Our warehouse customers want a low mobile robot base that drives under a storage rack, lifts it, carries it to the picker and sets it down. The rack has to keep its heading while the robot turns beneath it, and we also want to turn the rack itself: half a turn in 6 s. Plan on 300 a year. It's a mid-priced product, so spend where it earns something. We have the usual suppliers within reach: sheet metal, welding, machining, gear cutting, castings, plastics forming and moulding, a printing bureau, coaters and board assemblers. We do final assembly ourselves.

The racks exist already. Loaded they weigh up to 600 kg, with the centre of mass up to 100 mm off the middle and about 1 m above the floor. They are 1,200 mm square with 1,100 mm clear between the legs, and the robot must be able to spin in there. The underside is 300 mm up and rests on two cross bearers, 400 mm ahead of and behind the middle. I want 20 mm of air when driving under, the feet 20 mm off the floor when carrying, and the full lift done in 5 s. There are position codes on the floor and under the middle of each rack, and the robot has to read both.

Laden speed should be 1.3 m/s, stopping within 1 m. Floors are dry concrete with dips and sills of up to 5 mm, taken on the move; keep 20 mm clear under the body. Keep it under 190 kg, because it rides small goods lifts. It must last an eight-hour shift, moving about a third of the time, and charge at our 48 V docks. People walk around it, so design for ISO 3691-4 and let someone at either end stop it.

# The design

**What the rack and the floor ask**

I allow 170 kg for the robot, so 770 kg or 7,550 N stands on the floor. A rack 100 mm off centre moves the common centre by 600 × 100 / 770 = 78 mm. The lift raises the rack and about 44 kg of its own parts: 644 × 9.81 = 6.3 kN. Stopping from 1.3 m/s in 1 m takes 0.85 m/s², or 650 N at the tyres.

**Decisions**

1. **Two drive wheels abreast of the middle, and a plate that turns.** Steered or omnidirectional wheels would also leave the rack's heading alone, but they add drives and small rollers that suffer on sills. With the drive axle through the middle, the body spins in its own length, 978 mm over the bumpers. The turning plate keeps the rack still.

2. **Rockers carry the drive wheels.** Sprung wheels are simpler, but the empty robot must hold the springs down. If they take three quarters of 170 kg, friction of 0.6 gives only 750 N, laden or not, just 15% more than the stop needs. So each wheel sits on a rocker, 130 mm ahead of a pivot, with a caster 190 mm behind. The drive wheels then take 320/450 × 190/320 = 42% of a central load. With the rack 100 mm forward and braking at 0.85 m/s², they still carry about 1,700 N, which gives 1,020 N of grip.

3. **The front casters share a swing beam.** Two fixed front casters and two rocker pivots would make four rigid points, and a dip would unload one. A beam on a central pin leaves three. It swings 1.5° each way; a 5 mm sill under one caster uses 5/400 = 0.7°. The rockers swing 3°, enough for both drive wheels to dip nearly 12 mm. The beam is 19.05 mm S355.

4. **Bought hub drives.** At 3,000 rpm through 21:1, a 200 mm wheel runs at 1.5 m/s. Rolling at 2% and accelerating at 0.5 m/s² takes (151 + 385) × 0.1 / 2 = 27 Nm a wheel, against 36 Nm rated. A rack 100 mm to one side puts about 2,400 N (245 kg) on one wheel; the drive's bearing is rated for 500 kg.

5. **Three screws around an open middle.** Both codes are read on the centreline, so a central column is out. A scissor with 400 mm arms, folded to 60 mm, would need 6.3 / tan 8.6° = 42 kN of push. Three 25 × 5 ball screws on a 400 mm circle leave room for two cameras back to back. The worst screw carries 4.1 kN with the rack off centre, and about 5.5 kN when the robot also brakes at 0.85 m/s². Stroke is 60 mm, from 270 to 330 mm.

6. **One motor and one belt for the lift.** Three motors could fall out of step and tilt the rack. One toothed belt links the screws, and two idlers lead it round the wheel motors. Through 16:1, 5 mm lead and 75% efficiency, 6.3 kN needs 0.42 Nm of the motor's 1.27. Lift speed is 3,000/60/16 × 5 = 15.6 mm/s. Since the shafts stand upright, each pulley has a flange under the belt.

7. **Separate posts take the side load.** Ball screws should not bend. Three 25 mm steel posts run in bronze bushes. If one post took a whole 2 m/s² stop, 1,290 N at 93 mm above its shoulder gives 79 MPa. Its foot, held by one M8 screw, would see 1,290 × 173 = 223 Nm; that joint has still to be worked out. Their shoulders and caps are the hard stops, 2 mm beyond the limit switches.

8. **A slewing ring with outside teeth.** Its 220 mm bore keeps the view open. A 22-tooth pinion drives its 132 teeth through a 50:1 gearbox: 60°/s and 150 Nm rated. A 1.2 m square rack, off centre, has about 150 kg·m²; accelerating at 0.7 rad/s² takes 105 Nm. The motor hangs under the carrier and rises with it, and no cable enters the plate.

9. **A long load plate.** The bearers need support at 400 mm, so the plate reaches 444 mm each way and is 572 mm wide. An off-centre rack puts 3,680 N on one bearer, 204 mm beyond the adapter's edge: 3,680 × 204 / (572 × 12.7² / 6) = 49 MPa averaged over the width of the 6061 plate.

10. **A flat welded frame.** The floor is 9.53 mm S235, 25 mm above ground. Ribs 30 to 50 mm high stiffen it and leave height for motors and battery. Folded aluminium would be lighter, but would need thick inserts at every pivot and screw seat.

11. **Safety at both ends.** A safety scanner looks forward, with pressure-sensitive bumpers around both ends and a stop button at each. The buttons sit in wells, so the bumpers lead them by 6 mm. A safety controller removes motor torque and opens the contactor; the brakes then close by spring.

**Making 300 a year**

- Frame, rockers and beams: laser-cut and welded. Screw and post seats are milled, and pivot lugs reamed in line, after welding, which would otherwise pull them out of true.
- Carrier and load plate: laser-cut aluminium, with bores, rim and pocket machined.
- Screw housings, posts and pulleys: turned from bar. Wheel hubs: cast in iron, then turned. The pinion is hobbed.
- Tyres: 7 mm of polyurethane moulded onto iron hubs.
- Shells, wheel covers and front panel: thermoformed ABS, which needs draft and an even wall but only one-sided tools. The rear panel curves one way, so it is rolled sheet.
- Hatch, stop wells and panel brackets: printed PA12, too few and too curved for moulds.
- Bought: hub drives, servo gearmotors, ball screws, bearings, slewing ring, casters, battery, drives, controls and sensors.

**Cables that must follow moving parts**

Power runs along the floor on the left, most signals on the right, through openings in the cross members. Each wheel motor and the turntable motor has a slack loop between fixed points. Battery leads are 10 mm² for 38 A behind a 40 A fuse. The controls in both end panels are wired on the bench and plug in; the power leads of the isolator and the dock contacts are connected in the robot.

**Order of building, and service**

1. Weld, mill, ream and coat the frame; pin in the swing beam with its casters.
2. Fit posts, buffers and cameras, then the screw units, idlers, belt and lift motor.
3. Pin in the rockers; add top plates, trays, electronics, battery, end panels and bumpers.
4. Lower the complete carrier and screw it to the nuts.
5. Fit shells, hatch and wheel covers, then adapter, camera cone and load plate.

A wheel cover comes off with two screws, and a front hatch uncovers a network socket. Reaching the battery means taking off the load plate and a shell.

**Against the brief**

- 600 kg, 100 mm off centre: drives and lift sized for it, the front casters not yet; proof load to be tested.
- Spin within 1,100 mm: met, 978 mm.
- 20 mm of air under the rack: met, 30 mm.
- Feet 20 mm off the floor: 30 mm less plate sag, which I estimate at up to 6 mm; to be tested.
- Lift in 5 s: met, 60/15.6 = 3.8 s.
- Rack keeps its heading: the plate can follow as long as the robot spins at no more than 60°/s, so the drives are held to that under a rack; to be tested.
- Half turn in 6 s: met by calculation, π/1.05 + 1.5 = 4.5 s.
- 1.3 m/s: met, 1.5 m/s.
- Stop within 1 m: not shown. Grip at friction 0.6 suffices for 0.85 m/s², but that uses the whole metre, and each 0.1 s of response adds 0.13 m. The response times and the harder braking they call for must be worked out, then tested.
- 5 mm dips and sills: within the suspension's travel; to be tested laden.
- 20 mm ground clearance: met, 25 mm under the body. The caster forks, between their wheels, reach down to 19.5 mm.
- Under 190 kg: 170 kg allowed so far; the screw brakes, second scanner and stronger casters must stay within the other 20 kg, to be weighed.
- Eight hours: 48 V × 24 Ah is 1,152 Wh, or 144 W on average. Computer, sensors and controls take about 44 W, and a second scanner like the first 4 W more. Rolling at 151 N and 1.3 m/s for a third of the time takes 65 W at the tyres. That leaves 31 W for losses, brakes, starts and lifts, so the duty must be summed and tested, and the battery enlarged if it falls short.
- Both codes, and 48 V docking: provided; reading and charging to be tested.
- ISO 3691-4: not met while the first three weak spots below stand; the rest is to be assessed. The scanner's window is 192 to 229 mm up, too high to be sure of the standard's lying 200 mm test cylinder, so the scanner must sit lower. A stop button is at each end.
- Mid-range price: not costed.

Weak spots; the first three must change before release, and the last two stay open. The model doesn't have these three changes yet: it still has only the one lift brake acting through the belt, no rear safety scanner, and front casters rated for 300 kg.

- The lift brake holds the rack through a single belt, at about 180 N of pull. If the belt breaks, the rack comes down. Each screw therefore needs its own spring-applied brake, which must also close if the belt breaks in mid-lift; whether one goes into the 28 mm between pulley and lowered nut is still open.
- There is no safety scanner at the rear, so reversing is held to 0.2 m/s. A carried rack overhangs the rear bumper by (1,200 − 978) / 2 = 111 mm and would reach a person first, so a second safety scanner must cover the rear, as wide as the rack and the sweep of its corners; room for it beside the battery has to be found, and its view past the high back to both sides checked.
- A hard stop with the rack off centre brings the weight close to the edge of the three-point support. A higher load would lean the frame up to 1.5° onto a stop. One front caster could then briefly see an estimated 3.8 kN, above its 300 kg rating; this needs a test. The front casters must be rated for 500 kg, which leaves 29% over the estimated 3,800 / 9.81 = 387 kg; taller ones would also change the swing beam and the trays close above it.
- With the rack 100 mm to the rear, the frame would start to lean back onto its buffers at about 0.6 m/s² of forward acceleration, so the drives must be held to 0.3 m/s² under every rack, as nothing senses where its weight lies. A brake stop in reverse isn't bound by that; its lean must be worked out, and the braking softened if need be.
- Releasing the wheel brakes needs a live battery. With a flat one the robot can't be pushed clear, so the brakes need a hand release or an outside 24 V feed.

design.py (build123d, millimetres) builds the pieces and their assembly, and ends with product, the parts list, where each made piece names the folder of its shop programs. Its other words: bodies: what moves as one, the first standing still; joins: how the copies of a body hold; joints: a tree, each at 0 in the pose drawn; stops: copies that meet at the end of a range; couples: gears, screws, belts and cables; rolls: how it runs on the floor; order: each copy with the way it comes from, and how far; show: about six seconds of the product at work; along: threaded on before the wire is fixed; in_place: wound, tied or threaded where it sits; carries: the load of its use; yearly: how many are made in a year; spec: the ratings, loads, sizes and flows of such a product; drives: what moves each axis; tools: tool points with their payload; unit: two parts of one bought reducer or screw; harnesses: wires and cables with their ends, holds and runs, cut to length. Part 1 of 4:

FILE: design.py
"""Rotary-lift mobile robot base for 600 kg: two front casters on a swing beam, two rockers with a drive wheel and a rear caster each, a three-screw lift and a turning load plate. The front is -y."""
from functools import cache
from math import acos, asin, atan2, cos, degrees, dist, pi, radians, sin, tan

from build123d import *


def polar(r, angle, centre=(0, 0)):
    return centre[0] + r * cos(radians(angle)), centre[1] + r * sin(radians(angle))


def circle_of(count, d, start=0, centre=(0, 0)):
    return [polar(d / 2, start + k * 360 / count, centre) for k in range(count)]


def corners(x, y, centre=(0, 0)):
    return [(centre[0] + i * x, centre[1] + j * y) for i, j in ((1, -1), (1, 1), (-1, 1), (-1, -1))]


def level(z):
    return Plane.XY.offset(z)


def underside(z):
    return Plane((0, 0, z), x_dir=(-1, 0, 0), z_dir=(0, 0, -1))


def holes(face, spots, d, depth, **words):
    """Holes that enter a face; sink: the diameter of a 90 degree countersink."""
    return [dict(at=face.from_local_coords(p), along=-face.z_dir, d=d, depth=depth, **words) for p in spots]


def tapped(face, spots, m, depth, **words):
    """Metric threads; a blind one is drilled three pitches deeper."""
    return holes(face, spots, m, depth, **{"pitch": PITCH[m], **words})


def sunk(face, spots, m, depth):
    """Seats for ISO 10642 screws."""
    return holes(face, spots, CLEAR[m], depth, sink=2.24 * m)


PITCH = {3: 0.5, 4: 0.7, 5: 0.8, 6: 1, 8: 1.25}
CLEAR = {3: 3.4, 4: 4.5, 5: 5.5, 6: 6.6, 8: 9}
PAYLOAD = 600

# Skin. A flat is (azimuth of its normal, reach from the z axis, height of that reach, lean).
GROUND_GAP, SILL_Z, DECK_Z, TOP_Z = 25, 52, 187, 251
HALF_W, END_R, DRAFT, WALL, EDGE_R, SEAM = 298, 475, 1, 3, 7, 0.6
CORNER_ANGLE, CORNER_REACH = 25, 409
FACET_ANGLE, FACET_REACH, FACET_LEAN = 30, 424.5, 29
FRONT_CREASE_Z, REAR_CREASE_Z, BROW_Z, SHOULDER_Z = 116, 165, 169, 237
BROW_R, CROWN_R = 462, 449
SIDE = (0, HALF_W, GROUND_GAP, DRAFT)
FRONT_FACET, REAR_FACET = (-FACET_ANGLE, FACET_REACH, FRONT_CREASE_Z, FACET_LEAN), (FACET_ANGLE, FACET_REACH, REAR_CREASE_Z, FACET_LEAN)
NOSE_FLATS = [SIDE, (-CORNER_ANGLE, CORNER_REACH, GROUND_GAP, DRAFT), FRONT_FACET, (0, 295.5, BROW_Z + 1, 36)]
BACK_FLATS = [SIDE, (CORNER_ANGLE, CORNER_REACH, GROUND_GAP, DRAFT), REAR_FACET, (0, 294.3, SHOULDER_Z, 42), (-23, 349, DECK_Z, 15)]
STEP_CENTRE_Y, STEP_R, STEP_LEAN = 200, 476, 29.5
OPENING_R, ARCH_R, SKIRT_Y, SILL_Y = 232, 126, 144, 161
TRIM_R = 10  # corners that the long router bit leaves
FRONT_WINDOW = [(264, 10), (264, FRONT_CREASE_Z), (213, BROW_Z - 1)]
REAR_PANEL_R, REAR_PANEL_ANGLE, REAR_PANEL_TOP, REAR_PANEL_CORNER = 474, 31, 158, 12
REAR_WINDOW = [(245, 10), (245, REAR_PANEL_TOP + SEAM)]
CONSOLE_Z, CONSOLE_LEAN, PANEL_BACK = 140, 38, 392
CONSOLE_FLAT = (-47, 438, CONSOLE_Z, 21)
LENS_TOP, LENS_BOTTOM, LENS_H, LENS_ALONG, LENS_UP, LENS_BACK = 114, 80, 21, 166, (57, 63), 5
LENS_POCKET, LIGHT_BOARD = (76, 12, 3), (88, 18)
HATCH_W, HATCH_Y = 96, (-312, -262)
HATCH_SCREW_AT, HATCH_LAP, SERVICE_Z, SERVICE_WELL, SERVICE_DEEP = (36, 230), 8, 216, 9, 28
COVER_R, COVER_H, COVER_GAP = 122, 14.5, 1
COVER_LIP = 7  # tucks up behind the shells
RING_D, RING_W, RING_T = 206, 9, 3
BUMPER_Y, BUMPER_T, BUMPER_SCREW_Y, BUMPER_Z = 164, 15, 176, 43
BUMPER_LEAD_X = 62
SCANNER_Y, SCANNER_W, SCANNER_Z, SCANNER_TOP = -391, 68, 150, 238

# Controls in the end panels: (degrees from the centreline toward +x, height).
POWER_AT, START_AT, RESET_AT, DEPTH_AT, SELECTOR_AT, STOP_AT = (-18.5, 90), (-12.4, 116), (-12.4, 84), (0, 78), (10.4, 93), (18.6, 101)
POWER_SIZE, DEPTH_SIZE, BUTTON_D = (24, 36), (106, 30, 26), 19
BARREL_D, BARREL_HOLE, NOTCH_W, NOTCH_AT = 22, 22.3, 3.2, (0, 11.35)  # IEC 60947-5-1 mounting hole and its key notch
CUP_D, CUP_DEPTH = 66, 14
SEAL_FREE, SEAL_T = 1, 0.8  # squeezed by a fifth
ISOLATOR_AT, CHARGER_AT, RANGER_AT, RELEASE_AT, SPEAKER_AT = (9.5, 120), (0, 80), (0, 132), (-12.4, 132), (-18.6, 90)
CHARGER_SIZE, CHARGER_DEEP, CONTACTS, RANGER_SIZE, RANGER_DEEP, FLANGE_EAR = (84, 26), 14, [(-22, 0), (22, 0)], (56, 22), 24, 8

# Chassis
PLATE_T, THIN_T = 9.53, 3.04
FLOOR_Z = GROUND_GAP + PLATE_T
SEAT_DEPTH, SKIM = 2, 0.5
SEAT_Z = FLOOR_Z - SEAT_DEPTH
RIM_T, RIM_INSET, RIM_BEND_R, RIM_ARC_FROM, RIM_END_GAP = 3.42, 1, 4, 57, 2
RIB_X, RIB_H, RIB_HALF, HALVING = 100, 30, 440, (PLATE_T + 0.4, 15)
CROSS_RIB_Y, CROSS_RIB_H, BEAM_Y, BEAM_H = -143, 34, 160, 50
CABLE_WAY_X, CABLE_WAY = 63, (40, 21)
WHEEL_BAY, CAMERA_HOLE_D = (228, 90), 64
TAB_X, TAB_Y, TAB_H = 262, 99, 10
STAY_W, STAY_H, STAY_T, STAY_GAP = 54, 86, 6.35, 31
STAY_R = 456.2  # just behind both stop cups
FRONT_CASTER, REAR_CASTER = (200, -320), (180, 320)
CASTERS = [FRONT_CASTER, REAR_CASTER, *[(-x, y) for x, y in (REAR_CASTER, FRONT_CASTER)]]
CASTER_H, CASTER_D, CASTER_TRAIL, CASTER_BOLTS = 97, 65, 22, 37
CASTER_HOLE_D, CASTER_PAD_T = 133.35, PLATE_T
FRONT_LEG_H, FRONT_LEGS = 82, [(134, -266), (272, -305), (134, -382)]
TRAY_LEG_H, TRAY_LEGS = 95, [(190, 222), (257, 346), (134, 382)]
TRAY_Z, TRAY_T = FLOOR_Z + FRONT_LEG_H, 4.76
TRAY_SETBACK = 14  # of the front drive's tray: the supply plug stands behind the low deck
TRAY_TOP, REAR_TRAY_TOP = TRAY_Z + TRAY_T, FLOOR_Z + TRAY_LEG_H + TRAY_T

# Drive wheels
WHEEL_D, WHEEL_W, HUB_D, TRACK = 200, 50, 186, 550
AXLE_Z = WHEEL_D / 2
ROCKER_X, ROCKER_T = 234, 12.7
AXLE_X = ROCKER_X + ROCKER_T
DRIVE_PILOT, DRIVE_BOLTS = 102, circle_of(8, 116, 22.5)
HUB_PILOT, HUB_BOLTS, HUB_WEB = 40, circle_of(8, 63), (35, 45)
HUB_FROM = TRACK / 2 - WHEEL_W / 2 - AXLE_X
GUARD_X, GUARD_W, GUARD_T, GUARD_BOLT_Y = 268.5, 38, 1.52, 30
GUARD_BOLTS = [(GUARD_X, s * GUARD_BOLT_Y) for s in (-1, 1)]
WHEEL_RATIO = 21
WHEEL_MOTOR = dict(side=86, across=100, lengths=(80, 25, 18), rotor=48, shaft=16)
SERVO = dict(side=60, across=78, lengths=(80, 32, 23), rotor=30, shaft=14)

# Suspension. The frame rests on three pivots: the two rockers' and the swing beam's. Of any central load
# the drive wheels take 42 % and each pair of casters 29 %; ROCK degrees let a wheel follow 12 mm of dip or rise.
PIVOT_Y, PIVOT_Z, ROCK = 130, 62, 3
PIN_D, PIVOT_BUSH_D, PIVOT_BUSH_L, PIVOT_FLANGE, END_PLAY = 20, 24, 20, (28, 2), 0.25  # ISO 2795 flanged bush
BOSS_D, BOSS_SPIGOT, BOSS_L, LUG_R, LUG_TAIL = 38.1, 32, 38, 22, 40
LUG_X = [ROCKER_X + BOSS_L + PIVOT_FLANGE[1] + END_PLAY, ROCKER_X - PIVOT_FLANGE[1] - END_PLAY - PLATE_T]
LUG_TOP, PIN_L = FLOOR_Z + BEAM_H - PIVOT_Z, 66
BUFFER_D, BUFFER_H, BUFFER_Y = 20, 8, (-108, 240)
BUFFERS = [(s * (ROCKER_X + ROCKER_T / 2), y) for s in (1, -1) for y in BUFFER_Y]
NOSE_Z, HEEL_Z = (FLOOR_Z + BUFFER_H + (abs(y - PIVOT_Y) + BUFFER_D / 2) * sin(radians(ROCK)) for y in BUFFER_Y)
# The swing beam stands over the front casters' trailing wheels. At SWING degrees, with one caster 10 mm above the other, it meets a long rib.
SWING, SWING_Y, SWING_T, SWING_HALF, SWING_PAD_X = 1.5, FRONT_CASTER[1] + CASTER_TRAIL, 19.05, 146, 96
SWING_BOSS_L, SWING_BOSS_NOSE = 54, 10
SWING_BOSS_Y = SWING_Y - SWING_T / 2 - SWING_BOSS_NOSE
SWING_LUG_Y = [SWING_BOSS_Y - PIVOT_FLANGE[1] - END_PLAY - PLATE_T, SWING_BOSS_Y + SWING_BOSS_L + PIVOT_FLANGE[1] + END_PLAY]
POST_D, POST_AT, OUTER_POST_AT = 19.05, (196, 179), (260, 164)
TOP_PLATE_Z = TOP_Z - WALL - PLATE_T
SHELL_SCREWS = [(214, 184), (222, 112)]

# Load plate and turntable
PLATE_TOP, LOAD_PLATE_T, PLATE_R, PLATE_HALF_W, PLATE_CORNER = 300, 12.7, 444, 286, 380
RECESS_D, CONE_D, CONE_FLOOR_D, CONE_TUBE_D, CONE_DEPTH, CONE_TUBE_H, CONE_T = 274, 222, 137, 92, 27, 20, 1.52
WINDOW_D, WINDOW_T = 80, 2
PLATE_BOLTS, CONE_BOLTS = circle_of(8, 368), circle_of(3, 250)
RACK_HOLES, HOME_R = circle_of(4, 460, 45), 252
NAMEPLATE_Y, NAMEPLATE, NAMEPLATE_T, NAMEPLATE_DEPTH = 319, (112, 75), 1.52, 2
MODULE, RING_TEETH, PINION_TEETH, BACKLASH, PINION_W = 2.5, 132, 22, 0.1, 26
SLEW_H, SLEW_BORE, SLEW_RACE_D = 30, 220, 272
INNER_BOLTS, OUTER_BOLTS = circle_of(12, 242, 15), circle_of(12, 300, 15)
RISER_H, RISER_BORE, CARRIER_T, CARRIER_R, SKIRT_T, SKIRT_H = 30, 203.2, 19.05, 227, 1.52, 84
SKIRT_R = CARRIER_R + 0.2
PLATE_Z = PLATE_TOP - LOAD_PLATE_T
ADAPTER_Z = PLATE_Z - PLATE_T
SLEW_Z = ADAPTER_Z - SLEW_H
CARRIER_TOP = SLEW_Z - RISER_H
CARRIER_Z = CARRIER_TOP - CARRIER_T
PINION_ANGLE, PINION_BOSS, TURN_TAIL, TURN_NECK, TURN_SHAFT_D = 60, 16, 200, 35, 20
PINION_AT = polar(MODULE * (RING_TEETH + PINION_TEETH) / 2, PINION_ANGLE)
SKIRT_SCREWS, SKIRT_GAP = (14, 80, 135, 205, 280, 346), 0.25

# Lift
STROKE, RAISED, LEAD, LIFT_R = 60, 30, 5, 200
OVERRUN = 2  # from each limit switch to the hard stop behind it
SCREW_ANGLES, GUIDE_ANGLES = (270, 30, 150), (90, 210, 330)
SCREWS, GUIDES = [polar(LIFT_R, a) for a in SCREW_ANGLES], [polar(LIFT_R, a) for a in GUIDE_ANGLES]
NUT_D, NUT_FLANGE_D, NUT_FLANGE_T, NUT_BOLT_D, NUT_SPIGOT = 40, 62, 10, 51, 6  # DIN 69051, 25 x 5
NUT_HOLE_ANGLES, NUT_FLOAT = (45, 90, 135, 225, 270, 315), 0.4  # nuts and sleeves find their place before they are tightened
SLEEVE_L, SLEEVE_FLANGE_D, GUIDE_D, GUIDE_FOOT_D, BUSH_D, BUSH_PRESS = 60, 66, 25, 38.1, 32, 0.05
GUIDE_PLAY = 0.1  # what is left once the press has closed a bush; the laden frame tilts a post 0.03 over its length
LOW_STOP_Z = CARRIER_Z - RAISED - OVERRUN + NUT_SPIGOT - SLEEVE_L
HIGH_STOP_Z = LOW_STOP_Z + SLEEVE_L + STROKE + 2 * OVERRUN
JOURNAL_D, BEARING_D, BEARING_W = 17, 40, 12  # 7203
HOUSING_H, HOUSING_FLANGE_D, HOUSING_FLANGE_T, HOUSING_PILOT, HOUSING_BOLT_D, CAP_BOLTS = 30, 88, 10, 50, 76, circle_of(4, 50)
HOUSING_Z, BEARING_PROUD = FLOOR_Z - SKIM, 0.5  # the cap bears on the outer rings, clear of the housing
CAP_Z, CAP_T = HOUSING_Z + HOUSING_H + BEARING_PROUD, 4.76
BEARING_Z = CAP_Z - 2 * BEARING_W
SCREW_END_Z = BEARING_Z - 7
PULLEY_TEETH, PULLEY_D, PULLEY_W, BELT_W, BELT_T = 22, 54.65, 22, 20, 2.4  # HTD 8M, ISO 13050
GROOVE_DEPTH, GROOVE_R, GROOVE_FLANK, TOOTH_TIP_R = 3.5, 2.7, 11, 0.9  # for the H8M tooth of ISO 13050
GROOVE_CENTRE = PULLEY_D / 2 - GROOVE_DEPTH + GROOVE_R
PULLEY_HUB, PULLEY_FLANGE_D, PULLEY_FLANGE_T = 6, 60, 1.5  # the shafts stand upright, so a flange lies under the belt
TEETH_FROM = PULLEY_HUB + PULLEY_FLANGE_T
PULLEY_H = TEETH_FROM + PULLEY_W
BELT_Z, PULLEY_TOP = CAP_Z + TEETH_FROM + 0.5, CAP_Z + PULLEY_H
IDLER_Y, IDLER_D, IDLER_H, IDLER_POST_D, IDLER_POST_L = 77, 72, 26, 25.4, 22
IDLERS = [(RIB_X, IDLER_Y), (-RIB_X, IDLER_Y)]
IDLER_Z = BELT_Z + (BELT_W - IDLER_H) / 2
LIFT_DRIVE_AT, LIFT_TAIL, LIFT_NECK, LIFT_PLATE_T = (-134, -166), 18, 9, 6.35
LIFT_DRIVE_Z = PULLEY_TOP + LIFT_NECK
PILLARS = [(-176, -202), (-80, -190), (-80, -104)]
GEAR_PILOT, GEAR_BOLT_D, GEAR_SHAFT_D, GEAR_AXIS, GEAR_TAIL = 50, 70, 16, 32, 76  # 60 mm servo gearbox
LIFT_RATIO, TURN_RATIO = 16, 50
KEYS = {GEAR_SHAFT_D: (5, 16, 3), JOURNAL_D: (5, 16, 3), TURN_SHAFT_D: (6, 32, 3.5)}  # DIN 6885, by shaft: width, length, depth of seat
FLAG_AT, FLAG_L, FLAG_HEAD_D, FLAG_HEAD_H, LIMIT_Y, SWITCH_GAP = (128, -76), 100, 19.05, 10, -98, 2.5
LIMIT_Z = [CARRIER_Z - RAISED - FLAG_L + z for z in (0, STROKE + FLAG_HEAD_H)]
HOME_AT, HOME_Z = polar(HOME_R, 146), PLATE_Z - RAISED - 3  # the plate is homed while lowered, on its odd hole

# Electrics: (centre, size)
BOARD_T, STANDOFF_H, IO_STANDOFF_H = 1.6, 10, 60  # the IO board stands over the swing beam
BATTERY, BATTERY_TRAY_T, STRAP_BOLT_Y = ((0, 330), (236, 150, 165)), 1.9, 91
PAD_FREE, PAD_T = 3, 2  # foam under the straps, squeezed by a third
BATTERY_Z = FLOOR_Z + RIB_H + BATTERY_TRAY_T
DRIVER, RESISTOR = ((185, -315), (120, 80, 34)), ((264, -258), (24, 80, 14))
COMPUTER, SAFETY, RADIO = ((-175, -322), (100, 94, 42)), ((-180, -236), (110, 44, 50)), ((-168, -322), (60, 50, 18))
CONTACTOR, CONVERTER = ((156, 345), (56, 56, 50)), ((219, 337), (56, 60, 26))
FUSE_BOARD, IO_BOARD = ((201, 253), (140, 80)), ((0, -308), (140, 90))
FUSE_PEGS, TERMINALS, TERMINAL_H = [(-23.6, -24), (-23.6, 2)], {"J1": (-48, -18), "J2": (22, -18), "J3": (44, -18)}, 10.1
CAMERA_W, CAMERA_H, CAMERA_BRIDGE_Z, CAMERA_BRIDGE_T = 46, 44, 122, 4
SENSOR_WEB_Y = -END_R - 1 + DEPTH_SIZE[2]


def fixings(unit, inset=6, placed=True):
    """The four corner screws of a cased unit or a board."""
    centre, size = unit
    return corners(size[0] / 2 - inset, size[1] / 2 - inset, centre if placed else (0, 0))


def hat(foot, leg, height, t):
    """Mid-line of a hat section that stands on z = 0; height is its top face."""
    return [(-foot, t / 2), (-leg, t / 2), (-leg, height - t / 2), (leg, height - t / 2), (leg, t / 2), (foot, t / 2)]


def flat(azimuth, reach, z, lean):
    """A plane on the skin: x level, y up the slope, z outward."""
    return Plane((*polar(reach, azimuth), z), x_dir=(*polar(1, azimuth + 90), 0), z_dir=(*polar(cos(radians(lean)), azimuth), sin(radians(lean))))


def end_radius(z):
    return END_R - (z - GROUND_GAP) * tan(radians(DRAFT))


def on_front(spot):
    return flat(spot[0] - 90, end_radius(spot[1]), spot[1], DRAFT)


def on_rear(spot):
    return flat(90 - spot[0], REAR_PANEL_R, spot[1], 0)


def on_facet(facet, side, up):
    """The middle of a corner light."""
    face = flat(facet[0] if side > 0 else 180 - facet[0], *facet[1:])
    return face.shift_origin(face.from_local_coords((LENS_ALONG * side * facet[0] / FACET_ANGLE, up)))


def on_step(x, z):
    """A place on the sloping wall behind the scanner."""
    r = STEP_R + (TOP_Z - z) * tan(radians(STEP_LEAN))
    return Plane(Pos(0, STEP_CENTRE_Y) * flat(degrees(asin(x / r)) - 90, r, z, STEP_LEAN).location)


HATCH_SCREWS, SERVICE = [on_step(s * HATCH_SCREW_AT[0], HATCH_SCREW_AT[1]) for s in (-1, 1)], on_step(0, SERVICE_Z).offset(-SERVICE_WELL)
FRONT_LIGHTS, REAR_LIGHTS = ([on_facet(facet, side, up) for side in (1, -1)] for facet, up in zip((FRONT_FACET, REAR_FACET), LENS_UP))
DEPTH_FACE = Plane((0, -END_R - 1, DEPTH_AT[1]), x_dir=(1, 0, 0), z_dir=(0, -1, 0))

# Folded strips: mid-line in x and z, thickness, inside radius, width
CAMERA_BRIDGE = dict(line=hat(66, 40, CAMERA_BRIDGE_Z - FLOOR_Z, CAMERA_BRIDGE_T), t=CAMERA_BRIDGE_T, r=5, width=57.15)
SENSOR_BRACKET = dict(line=[(114, THIN_T / 2), (THIN_T / 2, THIN_T / 2), (THIN_T / 2, SCANNER_Z - FLOOR_Z - THIN_T / 2), (92, SCANNER_Z - FLOOR_Z - THIN_T / 2)], t=THIN_T, r=4, width=76)
LIMIT_BRACKET = dict(line=[(28, THIN_T / 2), (THIN_T / 2, THIN_T / 2), (THIN_T / 2, LIMIT_Z[1] + 12 - FLOOR_Z)], t=THIN_T, r=4, width=30)
GUARD_HALF = [(112, 100), (112, 165), (50, TOP_PLATE_Z - GUARD_T / 2)]
WHEEL_GUARD = dict(line=[(-y, z) for y, z in GUARD_HALF] + GUARD_HALF[::-1], t=GUARD_T, r=2, width=GUARD_W)
TRAY_LIP = BATTERY[1][0] / 2 + 3
BATTERY_TRAY = dict(line=[(-TRAY_LIP, 24), (-TRAY_LIP, BATTERY_TRAY_T / 2), (TRAY_LIP, BATTERY_TRAY_T / 2), (TRAY_LIP, 24)], t=BATTERY_TRAY_T, r=2, width=2 * STRAP_BOLT_Y + 20)
BATTERY_STRAP = dict(line=hat(STRAP_BOLT_Y + 10, BATTERY[1][1] / 2 + 1.2, BATTERY[1][2] + PAD_T + BATTERY_TRAY_T, BATTERY_TRAY_T), t=BATTERY_TRAY_T, r=2, width=25.4)


def stepped(*steps, bore=False, chamfer=0.5):
    """The (r, z) line of a turned outside or bore from z0, d, z1, d, z2 ...; every free edge is chamfered."""
    zs, rs, way, line = steps[::2], [d / 2 for d in steps[1::2]], -1 if bore else 1, []
    for k, r in enumerate(rs):
        free = [not 0 <= j < len(rs) or way * (r - rs[j]) > chamfer for j in (k - 1, k + 1)]
        line += [(r - way * chamfer, zs[k]), (r, zs[k] + chamfer)] if free[0] else [(r, zs[k])]
        line += [(r, zs[k + 1] - chamfer), (r - way * chamfer, zs[k + 1])] if free[1] else [(r, zs[k + 1])]
    return line


# Turned pieces: outside and bore
POST_L, GUIDE_L = TOP_PLATE_Z - SEAT_Z, HIGH_STOP_Z - SEAT_Z
PILLAR_L, GUIDE_CAP_T = LIFT_DRIVE_Z - LIFT_PLATE_T - FLOOR_Z, 7
PIVOT_PIN = stepped(0, PIN_D - 0.04, PIN_L, chamfer=0.8), []
PIVOT_BOSS = stepped(0, BOSS_SPIGOT, ROCKER_T, BOSS_D, BOSS_L), stepped(0, PIVOT_BUSH_D, BOSS_L, bore=True)
SWING_PIN = stepped(0, PIN_D - 0.04, PIN_L - BOSS_L + SWING_BOSS_L, chamfer=0.8), []
SWING_BOSS = stepped(0, BOSS_SPIGOT, SWING_BOSS_NOSE + SWING_T, BOSS_D, SWING_BOSS_L), stepped(0, PIVOT_BUSH_D, SWING_BOSS_L, bore=True)
POST = stepped(0, POST_D, POST_L), []
GUIDE_POST = stepped(0, GUIDE_FOOT_D, LOW_STOP_Z - SEAT_Z, GUIDE_D - GUIDE_PLAY, GUIDE_L), []
GUIDE_CAP = stepped(0, GUIDE_FOOT_D, GUIDE_CAP_T), [(CLEAR[8] / 2, 0), (CLEAR[8] / 2, GUIDE_CAP_T - (2.24 * 8 - CLEAR[8]) / 2), (2.24 * 8 / 2, GUIDE_CAP_T)]
GUIDE_SLEEVE = (stepped(NUT_SPIGOT - SLEEVE_L, NUT_D, -NUT_FLANGE_T, SLEEVE_FLANGE_D, 0, NUT_D, NUT_SPIGOT), stepped(NUT_SPIGOT - SLEEVE_L, BUSH_D, NUT_SPIGOT - 4, GUIDE_D + 2, NUT_SPIGOT, bore=True))
IDLER_POST = stepped(0, IDLER_POST_D, IDLER_POST_L + SKIM), []
PILLAR = stepped(0, POST_D, PILLAR_L), [(4.25, 0), (4.25, PILLAR_L)]
HOUSING = (stepped(0.3 - SEAT_DEPTH, HOUSING_PILOT - 0.06, 0, HOUSING_FLANGE_D, HOUSING_FLANGE_T, 60, HOUSING_H), stepped(0.3 - SEAT_DEPTH, 35, BEARING_Z - HOUSING_Z, BEARING_D, HOUSING_H, bore=True))
SCREW_PULLEY, DRIVE_PULLEY = ((stepped(0, 26, PULLEY_HUB, PULLEY_FLANGE_D, TEETH_FROM, PULLEY_D, PULLEY_H), stepped(0, d, PULLEY_H, bore=True)) for d in (JOURNAL_D, GEAR_SHAFT_D))
PINION_H = PINION_BOSS + PINION_W
PINION_HUB = PINION_H - 6
PINION = stepped(0, 40, PINION_BOSS, MODULE * (PINION_TEETH + 2), PINION_H), stepped(0, TURN_SHAFT_D, PINION_HUB, 30, PINION_H, bore=True)
RISER = stepped(-4, SLEW_BORE - 0.1, 0, 262, RISER_H, SLEW_BORE - 0.1, RISER_H + 4), [(RISER_BORE / 2, -4), (RISER_BORE / 2, RISER_H + 4)]
HUB = stepped(0, HUB_D, WHEEL_W, chamfer=1), stepped(0, HUB_D - 14, HUB_WEB[0], HUB_PILOT, HUB_WEB[1], HUB_D - 14, WHEEL_W, bore=True, chamfer=1)
FLAG = stepped(0, FLAG_HEAD_D, FLAG_HEAD_H, 12, FLAG_L), []

# Drilled and tapped holes
POSTS, REAR_TRAY_BOLTS = corners(*POST_AT) + corners(*OUTER_POST_AT), [(s * x, y) for s in (1, -1) for x, y in TRAY_LEGS]
FRONT_TRAY_BOLTS = [(x, y + TRAY_SETBACK) for x, y in FRONT_LEGS] + [(-x, y) for x, y in FRONT_LEGS]
HOUSING_BOLTS = [p for c in SCREWS for p in circle_of(4, HOUSING_BOLT_D, 45, c)]
NUT_BOLTS = [polar(NUT_BOLT_D / 2, a + b, polar(LIFT_R, a)) for a in SCREW_ANGLES for b in NUT_HOLE_ANGLES]
NUT_HOLES = [polar(NUT_BOLT_D / 2, a) for a in NUT_HOLE_ANGLES]
SLEEVE_BOLTS = [p for a in GUIDE_ANGLES for p in circle_of(4, NUT_BOLT_D, a + 45, polar(LIFT_R, a))]
TURN_BOLTS, LIFT_BOLTS = circle_of(4, GEAR_BOLT_D, PINION_ANGLE + 45, PINION_AT), circle_of(4, GEAR_BOLT_D, LIFT_TAIL + 45, LIFT_DRIVE_AT)
BRACKET_ANGLES, BRACKET_BOLT_R, BRACKET_FOOT = (-65, -115, 65, 115), 454, 8
PANEL_BOLTS = [polar(BRACKET_BOLT_R, a) for a in BRACKET_ANGLES]
CAMERA_FEET, CAMERA_BOLTS = corners(57, 18), corners(17, 17)
SENSOR_FEET, SCANNER_BOLTS, DEPTH_BOLTS = [(105, -26), (105, 26)], corners(24, 24), [(-22.5, 0), (22.5, 0)]
SHELF_BOLTS = [(SCANNER_Y - SENSOR_WEB_Y + x, y) for x, y in SCANNER_BOLTS]
LIMIT_FEET = [(19, -8), (19, 8)]
FOOT_BOLTS = [(y, SENSOR_WEB_Y + x) for x, y in SENSOR_FEET] + [(FLAG_AT[0] + y, LIMIT_Y + x) for x, y in LIMIT_FEET]
FLOOR_SEATS = [(POSTS, POST_D + 0.15, SEAT_DEPTH), (GUIDES, GUIDE_FOOT_D + 0.1, SEAT_DEPTH), (SCREWS, HOUSING_FLANGE_D + 1, SKIM), (SCREWS, HOUSING_PILOT, SKIM + SEAT_DEPTH)]
FLOOR_HOLES = (sunk(underside(0), POSTS + GUIDES, 8, PLATE_T) + tapped(level(PLATE_T), PILLARS, 8, PLATE_T) + tapped(level(PLATE_T), HOUSING_BOLTS + BUFFERS, 6, PLATE_T)
               + tapped(level(PLATE_T), CAMERA_FEET + FOOT_BOLTS + PANEL_BOLTS + FRONT_TRAY_BOLTS + REAR_TRAY_BOLTS, 5, PLATE_T) + tapped(level(PLATE_T), fixings(IO_BOARD, 5), 3, PLATE_T))
RIB_HOLES = tapped(Plane((0, RIB_H, PLATE_T / 2), x_dir=(1, 0, 0), z_dir=(0, 1, 0)), [(BATTERY[0][1] + s * STRAP_BOLT_Y, 0) for s in (-1, 1)], 4, 9, blind=True)
RIM_HOLES = [h for a in (0, 180) for h in tapped(flat(a, HALF_W - RIM_INSET, BUMPER_Z, 0), [(BUMPER_SCREW_Y * cos(radians(a)), 0)], 4, RIM_T)]
RIM_HOLES += holes(flat(90, END_R - 3, BUMPER_Z, 0), [(-BUMPER_LEAD_X, 0)], 10, 8)  # passes the plug on the bumper's lead
PAD_HOLES = tapped(level(CASTER_PAD_T), corners(CASTER_BOLTS, CASTER_BOLTS), 8, CASTER_PAD_T)
COVER_FLANGE, COVER_SCREW_UP = -WALL - 0.3, PLATE_T + TAB_H / 2
COVER_BOLTS, TAB_END = [(y, COVER_SCREW_UP) for y in (-TAB_Y, TAB_Y)], flat(*SIDE).offset(COVER_H - WALL)
COVER_HOLES = sunk(level(COVER_H), COVER_BOLTS, 4, WALL)
TAB_HOLES = tapped(Plane(Rot(-90, 0, 0) * TAB_END.location), [(-PLATE_T / 2, COVER_SCREW_UP)], 4, 9, blind=True)
ROCKER_HOLES = tapped(level(ROCKER_T), [(y, AXLE_Z + z) for y, z in DRIVE_BOLTS], 6, ROCKER_T)
LUG_BORE, LUG_HOLES = holes(level(PLATE_T), [(0, 0)], PIN_D, PLATE_T, ream=True), tapped(Plane((0, LUG_TOP, PLATE_T / 2), z_dir=(0, 1, 0)), [(0, 0)], 5, LUG_TOP - PIN_D / 2 + 1)
PIN_HOLES, SWING_PIN_HOLES = (holes(flat(90, PIN_D / 2, abs(a - b) + PLATE_T / 2, 0), [(0, 0)], 5.2, PIN_D) for a, b in (LUG_X, SWING_LUG_Y))
IDLER_POST_HOLES = tapped(level(IDLER_POST_L), [(0, 0)], 8, IDLER_POST_L)
WHEEL_GUARD_HOLES = holes(level(TOP_PLATE_Z), [(y, 0) for _, y in GUARD_BOLTS], CLEAR[4], GUARD_T)
TOP_PLATE_HOLES = (sunk(level(PLATE_T), [p for p in POSTS if p[0] > 0], 8, PLATE_T) + tapped(level(PLATE_T), GUARD_BOLTS, 4, PLATE_T)
                   + tapped(level(PLATE_T), [p for s in SHELL_SCREWS for p in corners(*s)[:2]], 5, PLATE_T) + tapped(level(PLATE_T), [(-HOME_AT[0], -HOME_AT[1])], 8, PLATE_T, pitch=1))
POST_HOLES = tapped(underside(0), [(0, 0)], 8, 16, blind=True) + tapped(level(POST_L), [(0, 0)], 8, 16, blind=True)
GUIDE_HOLES = tapped(underside(0), [(0, 0)], 8, 16, blind=True) + tapped(level(GUIDE_L), [(0, 0)], 8, 16, blind=True)
FLAG_HOLES = tapped(level(FLAG_L), [(0, 0)], 6, 14, blind=True)
SLEEVE_HOLES = tapped(level(0), circle_of(4, NUT_BOLT_D, 45), 6, NUT_FLANGE_T)
HOUSING_HOLES = holes(level(HOUSING_FLANGE_T), circle_of(4, HOUSING_BOLT_D, 45), CLEAR[6], HOUSING_FLANGE_T) + tapped(level(HOUSING_H), CAP_BOLTS, 3, 9, blind=True)
CAP_HOLES = sunk(level(CAP_T), CAP_BOLTS, 3, CAP_T)
HUB_HOLES = holes(level(HUB_WEB[1]), HUB_BOLTS, CLEAR[8], 10) + holes(level(HUB_WEB[1]), circle_of(6, 116), 25, 10)
LIFT_PLATE_HOLES = sunk(underside(0), [(-x, y) for x, y in LIFT_BOLTS], 5, LIFT_PLATE_T)
CARRIER_BORES = [([(0, 0)], SLEW_BORE), (SCREWS + GUIDES, NUT_D + NUT_FLOAT), ([PINION_AT], GEAR_PILOT)]
CARRIER_HOLES = holes(level(CARRIER_T), NUT_BOLTS + SLEEVE_BOLTS + [FLAG_AT], CLEAR[6], CARRIER_T) + holes(level(CARRIER_T), TURN_BOLTS, CLEAR[5], CARRIER_T) + tapped(level(CARRIER_T), INNER_BOLTS, 8, CARRIER_T)
CARRIER_RIM_HOLES = [h for a in SKIRT_SCREWS for h in tapped(flat(a - 90, CARRIER_R, CARRIER_T / 2, 0), [(0, 0)], 4, 9, blind=True)]
SKIRT_HOLES = [h for a in SKIRT_SCREWS for h in holes(flat(a - 90, SKIRT_R + SKIRT_T, CARRIER_T / 2, 0), [(0, 0)], CLEAR[4], 2 * SKIRT_T)]
ADAPTER_HOLES = sunk(level(PLATE_T), OUTER_BOLTS, 8, PLATE_T) + tapped(level(PLATE_T), PLATE_BOLTS, 8, PLATE_T) + tapped(level(PLATE_T), CONE_BOLTS, 4, PLATE_T)
PLATE_HOLES = sunk(level(LOAD_PLATE_T), PLATE_BOLTS, 8, LOAD_PLATE_T)
CONE_HOLES = holes(level(CONE_T), CONE_BOLTS, CLEAR[4], CONE_T)
CONE_LINE = [(35, CONE_T - CONE_DEPTH - CONE_TUBE_H), (CONE_TUBE_D / 2 - 1, CONE_T - CONE_DEPTH - CONE_TUBE_H), (CONE_TUBE_D / 2, CONE_T - CONE_DEPTH), (CONE_FLOOR_D / 2, CONE_T - CONE_DEPTH), (CONE_D / 2, CONE_T), (RECESS_D / 2 - 1, CONE_T)]
CAMERA_BRIDGE_HOLES = (holes(level(CAMERA_BRIDGE_T), CAMERA_FEET, CLEAR[5], CAMERA_BRIDGE_T) + sunk(level(CAMERA_BRIDGE_Z - FLOOR_Z), CAMERA_BOLTS, 3, CAMERA_BRIDGE_T)
                       + tapped(level(CAMERA_BRIDGE_Z - FLOOR_Z), [(-29, 0), (29, 0)], 4, CAMERA_BRIDGE_T))
SENSOR_WEB = flat(0, THIN_T, DEPTH_AT[1] - FLOOR_Z, 0)
SENSOR_BRACKET_HOLES = (holes(level(THIN_T), SENSOR_FEET, CLEAR[5], THIN_T) + holes(SENSOR_WEB, DEPTH_BOLTS, CLEAR[4], THIN_T) + holes(SENSOR_WEB, [(0, 0)], 22, THIN_T)
                        + holes(level(SCANNER_Z - FLOOR_Z), SHELF_BOLTS, CLEAR[4], THIN_T) + holes(level(THIN_T), SHELF_BOLTS, 10, THIN_T))
LIMIT_BRACKET_HOLES = holes(level(THIN_T), LIMIT_FEET, CLEAR[5], THIN_T) + tapped(flat(0, THIN_T, -FLOOR_Z, 0), [(0, z) for z in LIMIT_Z], 8, THIN_T, pitch=1)
BATTERY_TRAY_HOLES = holes(level(BATTERY_TRAY_T), corners(RIB_X, STRAP_BOLT_Y), 5.5, BATTERY_TRAY_T)
BATTERY_STRAP_HOLES = holes(level(BATTERY_TRAY_T), [(-STRAP_BOLT_Y, 0), (STRAP_BOLT_Y, 0)], 5, BATTERY_TRAY_T)
RESISTOR_BOLTS = [(RESISTOR[0][0], RESISTOR[0][1] + s * (RESISTOR[1][1] / 2 - 5)) for s in (-1, 1)]
DRIVE_TRAY_HOLES = tapped(level(TRAY_T), fixings(DRIVER) + RESISTOR_BOLTS, 4, TRAY_T)
COMPUTER_TRAY_HOLES = tapped(level(TRAY_T), fixings(COMPUTER) + fixings(SAFETY), 4, TRAY_T)
POWER_TRAY_HOLES = tapped(level(TRAY_T), fixings(CONTACTOR) + fixings(CONVERTER), 4, TRAY_T) + tapped(level(TRAY_T), fixings(FUSE_BOARD, 5), 3, TRAY_T)


# Features that many pieces share


def drill(table):
    """Cuts a table of holes from the part being built."""
    tools = []
    for h in table:
        r, depth, sink = h["d"] / 2, h["depth"], h.get("sink", h["d"]) / 2
        line = [(0, 0.2), (sink, 0.2), *([(sink, 0), (r, r - sink)] if sink > r else []), (r, -depth)]
        if h.get("blind"):
            core, depth = r - h["pitch"] / 2, depth + 3 * h["pitch"]
            line += [(core, -h["depth"]), (core, -depth)]
            depth += core / tan(radians(59))
        section = Face(Wire.make_polygon([(x, 0, z) for x, z in [*line, (0, -depth)]]))
        tools.append(Plane(h["at"], z_dir=-h["along"]) * Solid.revolve(section, 360, Axis.Z))
    add(tools, mode=Mode.SUBTRACT)


def outline(points, radius=0):
    with BuildSketch() as sketch:
        turn = sum(a[0] * b[1] - a[1] * b[0] for a, b in zip(points, [*points[1:], points[0]]))
        Polygon(*(points if turn > 0 else points[::-1]), align=None)
        if radius:
            fillet(sketch.vertices(), radius)
    return sketch.sketch


def both_sides(half):
    return [*half, *[(-x, y) for x, y in half[::-1]]]


def turn(outside, bore=(), mode=Mode.ADD):
    """Revolves an outside line and a bore line about z."""
    revolve(Plane.XZ * outline([*outside, *(bore[::-1] or [(0, outside[-1][1]), (0, outside[0][1])])]), Axis.Z, mode=mode)


def disc(d, z0, z1, spots=((0, 0),), mode=Mode.ADD, face=Plane.XY):
    with Locations(*[face.location * Pos(x, y, (z0 + z1) / 2) for x, y in spots]):
        Cylinder(d / 2, abs(z1 - z0), mode=mode)


def rounded(w, h, r, at=(0, 0)):
    return outline(corners(w / 2, h / 2, at), r)


def oval(w, h):
    with BuildSketch() as sketch:
        SlotOverall(w, h)
    return sketch.sketch


def pad(sketch, z0, z1, mode=Mode.ADD, face=Plane.XY):
    extrude(face.offset(z0) * sketch, amount=z1 - z0, dir=face.z_dir, mode=mode)


def key_notch(z0, z1):
    disc(NOTCH_W, z0, z1, [NOTCH_AT], Mode.SUBTRACT)


def key_lug(z0, z1):
    disc(NOTCH_W - 0.2, z0, z1, [NOTCH_AT])


def strip_section(line, t, r):
    with BuildSketch() as sketch:
        with BuildLine():
            middle = Wire(FilletPolyline(*line, radius=r + t / 2, mode=Mode.PRIVATE).edges())
            sides = [middle.offset_2d(t / 2, side=side, closed=False) for side in (Side.LEFT, Side.RIGHT)]
            add(sides)
            for end in (line[0], line[-1]):
                Line(*[side.vertices().sort_by_distance((*end, 0))[0] for side in sides])
        make_face()
    return sketch.sketch


def fold(line, t, r, width):
    pad(strip_section(line, t, r), -width / 2, width / 2, face=Plane.XZ)


def gear_outline(teeth):
    """Involute teeth of 20 degrees, the first on +x."""
    pitch = MODULE * teeth / 2
    base, root, tip = pitch * cos(radians(20)), pitch - 1.25 * MODULE, pitch + MODULE
    involute = lambda r: tan(acos(base / r)) - acos(base / r)
    half = lambda r: degrees((pi * MODULE / 2 - BACKLASH) / (2 * pitch) + involute(pitch) - involute(max(r, base)))
    radii = [max(base, root) + (tip - max(base, root)) * k for k in (0, 0.1, 0.3, 0.6, 1)]
    edges = []
    for a in (k * 360 / teeth for k in range(teeth)):
        for s in (-1, 1):
            edges.append(Edge.make_spline([Vector(polar(r, a + s * half(r))) for r in radii]))
            if root < base:
                edges.append(Edge.make_line(polar(root, a + s * half(base)), polar(base, a + s * half(base))))
        edges.append(Edge.make_line(polar(tip, a - half(tip)), polar(tip, a + half(tip))))
        edges.append(Edge.make_line(polar(root, a + half(root)), polar(root, a + 360 / teeth - half(root))))
    return Face(Wire(edges))


# Skin


def drum(rows, y=0, inset=EDGE_R):
    """A body of revolution, that far inside its (r, z) rows."""
    with BuildPart() as part:
        with BuildSketch(Plane.XZ):
            Polygon((-50, rows[0][1]), *rows, (-50, rows[-1][1]), align=None)
            if inset:
                offset(amount=-inset, kind=Kind.INTERSECTION)
            split(bisect_by=Plane.YZ)
        revolve(axis=Axis.Z)
    return Pos(0, y) * part.solid()


def faceted(core, flats, depth):
    """Cuts the flats on both sides of a core and grows it, with round edges, to that depth under the skin."""
    for azimuth, *rest in flats:
        for a in (azimuth, 180 - azimuth):
            core = core.split(flat(a, *rest).offset(-EDGE_R), Keep.BOTTOM)
    return core.split(Plane.XY, Keep.TOP).solid().offset_3d([], EDGE_R - depth).fix()


@cache
def skin(depth=0):
    """The body within the covers: a low nose, and a high back behind a conical step."""
    foot, step = (end_radius(-20), -20), [(STEP_R + (TOP_Z - z) * tan(radians(STEP_LEAN)), z) for z in (-30, TOP_Z + 10)]
    nose = drum([foot, (end_radius(FRONT_CREASE_Z), FRONT_CREASE_Z), (BROW_R, BROW_Z), (CROWN_R, DECK_Z)]).split(Plane.XZ.offset(100), Keep.TOP)
    back = drum([foot, (end_radius(REAR_CREASE_Z), REAR_CREASE_Z), (BROW_R, SHOULDER_Z), (CROWN_R, TOP_Z)]) & drum(step, STEP_CENTRE_Y)
    return (faceted(nose, NOSE_FLATS, depth) + faceted(back.solid(), BACK_FLATS, depth)).solid()

@cache
def panel_body(depth=0):
    """The nose behind the front panel, with the raised console for the controls."""
    crease, lean = end_radius(FRONT_CREASE_Z), (end_radius(FRONT_CREASE_Z) - BROW_R) / (BROW_Z - FRONT_CREASE_Z)
    wall = drum([(end_radius(z), z) for z in (0, 200)], inset=depth)
    brow = drum([(crease - (z - FRONT_CREASE_Z) * lean, z) for z in (-10, 210)], inset=depth)
    console = drum([(END_R + 20, 60), *[(end_radius(CONSOLE_Z) - up * tan(radians(CONSOLE_LEAN)), CONSOLE_Z + up) for up in (-20, 50)]], inset=depth)
    for azimuth in (CONSOLE_FLAT[0], 180 - CONSOLE_FLAT[0]):
        console = console.split(flat(azimuth, *CONSOLE_FLAT[1:]).offset(-depth), Keep.BOTTOM)
    return (wall & (brow + console)).split(Plane.XZ.offset(360), Keep.TOP).solid()


def plan(inset):
    """The outline of the chassis, that far inside the foot of the skin."""
    flats = [(0, HALF_W - inset), (CORNER_ANGLE, CORNER_REACH - inset), (RIM_ARC_FROM, END_R - inset)]
    knees = [polar((q - p * cos(radians(b - a))) / sin(radians(b - a)), a + 90, polar(p, a)) for (a, p), (b, q) in zip(flats, flats[1:])]
    side = [(HALF_W - inset, 0), *knees, polar(END_R - inset, RIM_ARC_FROM)]
    with BuildSketch() as sketch:
        with BuildLine():
            FilletPolyline(*side, radius=RIM_BEND_R + RIM_T + RIM_INSET - inset)
            mirror(about=Plane.YZ)
            CenterArc((0, 0), END_R - inset, RIM_ARC_FROM, 180 - 2 * RIM_ARC_FROM)
            mirror(about=Plane.XZ)
        make_face()
    return sketch.sketch


def arch(r, centre, bottom):
    with BuildSketch() as sketch:
        with BuildLine():
            ThreePointArc((r, centre), (0, centre + r), (-r, centre))
            Polyline((-r, centre), (-r, bottom), (r, bottom), (r, centre))
        make_face()
    return sketch.sketch


def sill_notch(end):
    """The shell's lower edge steps up over the bumper."""
    slope = (SILL_Y - SKIRT_Y) / (SILL_Z - GROUND_GAP)
    return outline([(end * y, z) for y, z in [(SKIRT_Y - 10 * slope, GROUND_GAP - 10), (500, GROUND_GAP - 10), (500, SILL_Z), (SILL_Y, SILL_Z)]])


def window_outline(window):
    return outline(both_sides(window), TRIM_R)


def lens_outline(more=0):
    return outline(both_sides([(LENS_BOTTOM / 2, -LENS_H / 2), (LENS_TOP / 2, LENS_H / 2)]), 2).face().outer_wire().offset_2d(more + 0.001)


def hatch_outline(more=0):
    return rounded(HATCH_W + 2 * more, HATCH_Y[1] - HATCH_Y[0] + 2 * more, TRIM_R + more, (0, sum(HATCH_Y) / 2))


def scanner_opening():
    return rounded(SCANNER_W + 2, SCANNER_W + 2, 4.5, (0, SCANNER_Y))


def shell_holes(end):
    return holes(level(TOP_Z), [(s * x, end * y) for x, y in SHELL_SCREWS for s in (-1, 1)], 6, WALL + 0.5) + holes(level(TOP_Z), [HOME_AT] * (end > 0), 11, WALL + 0.5)


def half_shell(end, window, lights, openings=()):
    outer, inner = skin(), skin(WALL)
    with BuildPart() as part:
        add(outer)
        add(inner, mode=Mode.SUBTRACT)
        pad(rounded(700, 600, 0, (0, end * (300 + SEAM / 2))), GROUND_GAP, TOP_Z + 5, Mode.INTERSECT)
        disc(2 * OPENING_R, TOP_Z - 10, TOP_Z + 5, mode=Mode.SUBTRACT)
        pad(arch(ARCH_R, AXLE_Z, 0), -320, 320, Mode.SUBTRACT, Plane.YZ)
        pad(sill_notch(end), -320, 320, Mode.SUBTRACT, Plane.YZ)
        pad(window_outline(window), 350, 500, Mode.SUBTRACT, flat(90 * end, 0, 0, 0))
        for face in lights:
            pad(Face(lens_outline(0.5)), -WALL - 1, 1, Mode.SUBTRACT, face)
        for opening in openings:
            pad(opening, DECK_Z - 10, TOP_Z + 5, Mode.SUBTRACT)
        drill(shell_holes(end))
    return part.part


def make_front_shell():
    return half_shell(-1, FRONT_WINDOW, FRONT_LIGHTS, [scanner_opening(), hatch_outline()])


def make_rear_shell():
    return half_shell(1, REAR_WINDOW, REAR_LIGHTS)


def make_hatch():
    """Lies on its frame from outside, hooked over the top edge; a nick at the back takes a fingertip."""
    outer, inner = skin(), skin(WALL)
    with BuildPart() as part:
        pad(hatch_outline(-SEAM), DECK_Z - 10, TOP_Z + 5)
        add(outer, mode=Mode.INTERSECT)
        add(inner, mode=Mode.SUBTRACT)
        disc(20, TOP_Z - WALL - 1, TOP_Z + 1, [(0, HATCH_Y[1] + 2)], Mode.SUBTRACT)
        drill([h for face in HATCH_SCREWS for h in sunk(face, [(0, 0)], 3, WALL + 0.5)])
    return part.part


def make_hatch_frame():
    """Bonded under the shell: it seats the hatch, shuts the opening and holds the service socket in a well"""
    inner, back = skin(WALL), skin(2 * WALL)
    with BuildPart() as part:
        pad(hatch_outline(HATCH_LAP), DECK_Z - 10, TOP_Z)
        add(inner, mode=Mode.INTERSECT)
        add(back, mode=Mode.SUBTRACT)
        for face in HATCH_SCREWS:
            disc(9, -WALL - 7, -WALL - 1, face=face)
            disc(4, -WALL - 4, 0, mode=Mode.SUBTRACT, face=face)
            disc(CLEAR[3], -WALL - 7, 0, mode=Mode.SUBTRACT, face=face)
        disc(38, -WALL, SERVICE_WELL - WALL - 1, face=SERVICE)
        disc(32, 0, SERVICE_WELL, mode=Mode.SUBTRACT, face=SERVICE)
        disc(BARREL_HOLE, -WALL, 0, mode=Mode.SUBTRACT, face=SERVICE)
    return part.part


def front_panel_outline():
    with BuildSketch() as sketch:
        add(window_outline(FRONT_WINDOW))
        offset(amount=-SEAM)
        split(bisect_by=Plane.ZX.offset(SILL_Z + 0.2))
    return sketch.sketch


FRONT_PANEL_HOLES = holes(on_front(SELECTOR_AT), [NOTCH_AT], NOTCH_W, WALL + 1)
FRONT_PANEL_HOLES += [h for spot, d in ((START_AT, BUTTON_D + 0.5), (RESET_AT, BUTTON_D + 0.5), (SELECTOR_AT, BARREL_D + 0.5)) for h in holes(on_front(spot), [(0, 0)], d, WALL + 1)]


def make_front_panel():
    outer, inner = panel_body(), panel_body(WALL)
    with BuildPart() as part:
        pad(front_panel_outline(), PANEL_BACK, 500, face=Plane.XZ)
        add(outer, mode=Mode.INTERSECT)
        add(inner, mode=Mode.SUBTRACT)
        pad(oval(DEPTH_SIZE[0] + 1, DEPTH_SIZE[1] + 1), -12, 1, Mode.SUBTRACT, DEPTH_FACE)
        pad(rounded(*POWER_SIZE, 2.5), -8, 2, Mode.SUBTRACT, on_front(POWER_AT))
        disc(CUP_D + 0.6, -8, 2, mode=Mode.SUBTRACT, face=on_front(STOP_AT))
        drill(FRONT_PANEL_HOLES)
    return part.part


def ears(size):
    return [(s * (size[0] / 2 + FLANGE_EAR), 0) for s in (-1, 1)]


def rear_panel_cutouts():
    """(place, outline) of every opening in the rear panel"""
    rounds = [(STOP_AT, [(0, 0)], CUP_D + 0.6), (RELEASE_AT, [(0, 0)], BUTTON_D + 0.5), (SPEAKER_AT, [(0, 0), *circle_of(6, 18)], 5),
              (CHARGER_AT, ears(CHARGER_SIZE), CLEAR[4]), (RANGER_AT, ears(RANGER_SIZE), CLEAR[4])]
    round_hole = lambda d, at=(0, 0): Face(Wire.make_circle(d / 2, Plane((*at, 0))))
    return ([(spot, round_hole(d, at)) for spot, spots, d in rounds for at in spots] + [(ISOLATOR_AT, (round_hole(BARREL_D + 0.5) + round_hole(NOTCH_W, NOTCH_AT)).face())]
            + [(spot, rounded(w + 1, h + 1, 3).face()) for spot, (w, h) in ((CHARGER_AT, CHARGER_SIZE), (RANGER_AT, RANGER_SIZE))])


def make_rear_panel():
    with BuildPart() as part:
        section = rounded(THIN_T, REAR_PANEL_TOP - SILL_Z - 0.2, 0, (REAR_PANEL_R - THIN_T / 2, (REAR_PANEL_TOP + SILL_Z + 0.2) / 2))
        revolve(flat(-REAR_PANEL_ANGLE, 0, 0, 0) * section, Axis.Z, 2 * REAR_PANEL_ANGLE)
        fillet(part.edges().filter_by(GeomType.LINE).group_by(Axis.Z)[-1], REAR_PANEL_CORNER)
        for spot, cutout in rear_panel_cutouts():
            pad(cutout, -10, 1, Mode.SUBTRACT, on_rear(spot))
    return part.part


def rear_room():
    """All that lies behind the rear panel."""
    return Solid.make_cylinder(REAR_PANEL_R - THIN_T, 200).rotate(Axis.Z, -90)


def stop_cup(room, skin_body):
    """The well of a stop button; its flange is bonded behind the panel, and a stay of the frame backs its floor."""
    with BuildPart() as flange:
        disc(CUP_D + 14, -8, 0)
        add(room, mode=Mode.INTERSECT)
    with BuildPart() as part:
        disc(CUP_D, -CUP_DEPTH - WALL, 2)
        add(skin_body, mode=Mode.INTERSECT)
        add(flange.part)
        turn([(CUP_D / 2 - 4, -CUP_DEPTH), (CUP_D / 2 - 1.2, 2)], mode=Mode.SUBTRACT)
        disc(BARREL_HOLE, -20, 0, mode=Mode.SUBTRACT)
        key_notch(-20, 0)
    return part.part


def make_front_stop_cup():
    return stop_cup(*(on_front(STOP_AT).location.inverse() * panel_body(depth) for depth in (WALL, 0)))


def make_rear_stop_cup():
    return stop_cup(*(on_rear(STOP_AT).location.inverse() * body for body in (rear_room(), Solid.make_cylinder(REAR_PANEL_R, 200))))


def panel_bracket(room):
    """A solid wedge that is bonded behind a panel; it lies along +x"""
    toe, seat = BRACKET_BOLT_R - 14, FLOOR_Z + BRACKET_FOOT
    with BuildPart() as part:
        pad(outline([(toe, FLOOR_Z), (END_R - 7, FLOOR_Z), (END_R - 7, SILL_Z), (END_R, SILL_Z + 7), (END_R, 110), (END_R - 10, 110), (toe, seat + 2)]), -10, 10, face=Plane.XZ)
        add(room, mode=Mode.INTERSECT)
        disc(CLEAR[5], FLOOR_Z, seat, [(BRACKET_BOLT_R, 0)], Mode.SUBTRACT)
        disc(10.5, seat, 110, [(BRACKET_BOLT_R, 0)], Mode.SUBTRACT)
    return part.part


def make_front_bracket():
    return panel_bracket(Rot(0, 0, 90) * panel_body(WALL))


def make_rear_bracket():
    return panel_bracket(rear_room())


def cover_body(depth=0):
    """The wheel cover's dish on its flange, that far under its face; y is 0 at its lower edge."""
    inset = depth * 2 ** 0.5
    with BuildPart() as part:
        loft([level(z) * arch(COVER_R - z - inset, AXLE_Z - GROUND_GAP, z - 45) for z in (COVER_FLANGE - depth, COVER_H - depth)], ruled=True)
        fillet(part.edges().group_by(Axis.Z)[-1].filter_by(lambda e: e.center().Y > 0), EDGE_R - depth)
        pad(rounded(2 * SKIRT_Y + 40, 310, 0, (0, 85)), -20, COVER_FLANGE - depth)
    return part.part


def cover_outline():
    return arch(ARCH_R - COVER_GAP, AXLE_Z + COVER_LIP - GROUND_GAP, 0)


def make_wheel_cover():
    """With its two screws out, it drops by its lip and comes out through the arch."""
    outer, inner = cover_body(), cover_body(WALL)
    with BuildPart() as part:
        pad(cover_outline(), -10, 20)
        add(outer, mode=Mode.INTERSECT)
        add(inner, mode=Mode.SUBTRACT)
        drill(COVER_HOLES)
    return part.part


def make_wheel_ring():
    with BuildPart() as part:
        disc(RING_D, 0, RING_T)
        disc(RING_D - 2 * RING_W, 0, RING_T, mode=Mode.SUBTRACT)
        split(bisect_by=Plane.XZ.offset(AXLE_Z - GROUND_GAP), keep=Keep.BOTTOM)
    return part.part


def make_lens():
    back = -WALL - LENS_BACK
    with BuildPart() as part:
        pad(Face(lens_outline()), -WALL, 0)
        pad(Face(lens_outline(3.5)), back, -WALL)
        pad(rounded(*LENS_POCKET[:2], 3.5), back, back + LENS_POCKET[2], Mode.SUBTRACT)
    return part.part


# Chassis weldment


def make_floor():
    with BuildPart() as part:
        with BuildSketch():
            add(plan(RIM_INSET + RIM_T + 0.02))
            (x, y), edge = WHEEL_BAY, HALF_W + COVER_FLANGE - WALL - COVER_GAP
            for s in (-1, 1):
                add(rounded(200, 2 * y, 8, (s * (x + 100), 0)), mode=Mode.SUBTRACT)
                add(rounded(40, 2 * ARCH_R + 4, 0, (s * (edge + 20), 0)), mode=Mode.SUBTRACT)
            Circle(CAMERA_HOLE_D / 2, mode=Mode.SUBTRACT)
            with Locations(*CASTERS):
                Circle(CASTER_HOLE_D / 2, mode=Mode.SUBTRACT)
        extrude(amount=PLATE_T)
        for spots, d, depth in FLOOR_SEATS:
            disc(d, PLATE_T - depth, PLATE_T, spots, Mode.SUBTRACT)
        drill(FLOOR_HOLES)
    return part.part


def make_long_rib():
    with BuildPart() as part:
        pad(outline(both_sides([(RIB_HALF, 0), (RIB_HALF, RIB_H - 8), (RIB_HALF - 8, RIB_H)])), 0, PLATE_T)
        for y, w, z in ((CROSS_RIB_Y, *HALVING), (BEAM_Y, *HALVING), (IDLER_Y, IDLER_POST_D + 0.3, IDLER_Z - IDLER_POST_L - FLOOR_Z)):
            pad(rounded(w, RIB_H, 0, (y, z + RIB_H / 2)), 0, PLATE_T, Mode.SUBTRACT)
        drill(RIB_HOLES)
    return part.part


def cross_member(height, corner):
    """Halved over both long ribs, with two ways for the cables."""
    half = LUG_X[1]
    with BuildPart() as part:
        pad(rounded(2 * half, height, 0, (0, height / 2)), 0, PLATE_T)
        if corner:
            chamfer(part.edges().filter_by(Axis.Z).group_by(Axis.Y)[-1], corner)
        for s in (-1, 1):
            pad(rounded(HALVING[0], 2 * HALVING[1], 0, (s * RIB_X, 0)), 0, PLATE_T, Mode.SUBTRACT)
            pad(rounded(CABLE_WAY[0], 2 * CABLE_WAY[1], 6, (s * CABLE_WAY_X, 0)), 0, PLATE_T, Mode.SUBTRACT)
    return part.part


def make_cross_rib():
    return cross_member(CROSS_RIB_H, 20)


def make_pivot_beam():
    return cross_member(BEAM_H, 0)


def make_pivot_lug():
    """The origin is on the pivot."""
    with BuildPart() as part:
        pad(rounded(LUG_R + LUG_TAIL, BEAM_H, 0, ((LUG_TAIL - LUG_R) / 2, LUG_TOP - BEAM_H / 2)), 0, PLATE_T)
        fillet(part.edges().filter_by(Axis.Z).group_by(Axis.Y)[-1].sort_by(Axis.X)[0], 16)
        drill(LUG_HOLES)
        drill(LUG_BORE)
    return part.part


def make_idler_post():
    with BuildPart() as part:
        turn(*IDLER_POST)
        split(bisect_by=level(IDLER_POST_L), keep=Keep.BOTTOM)
        drill(IDLER_POST_HOLES)
    return part.part
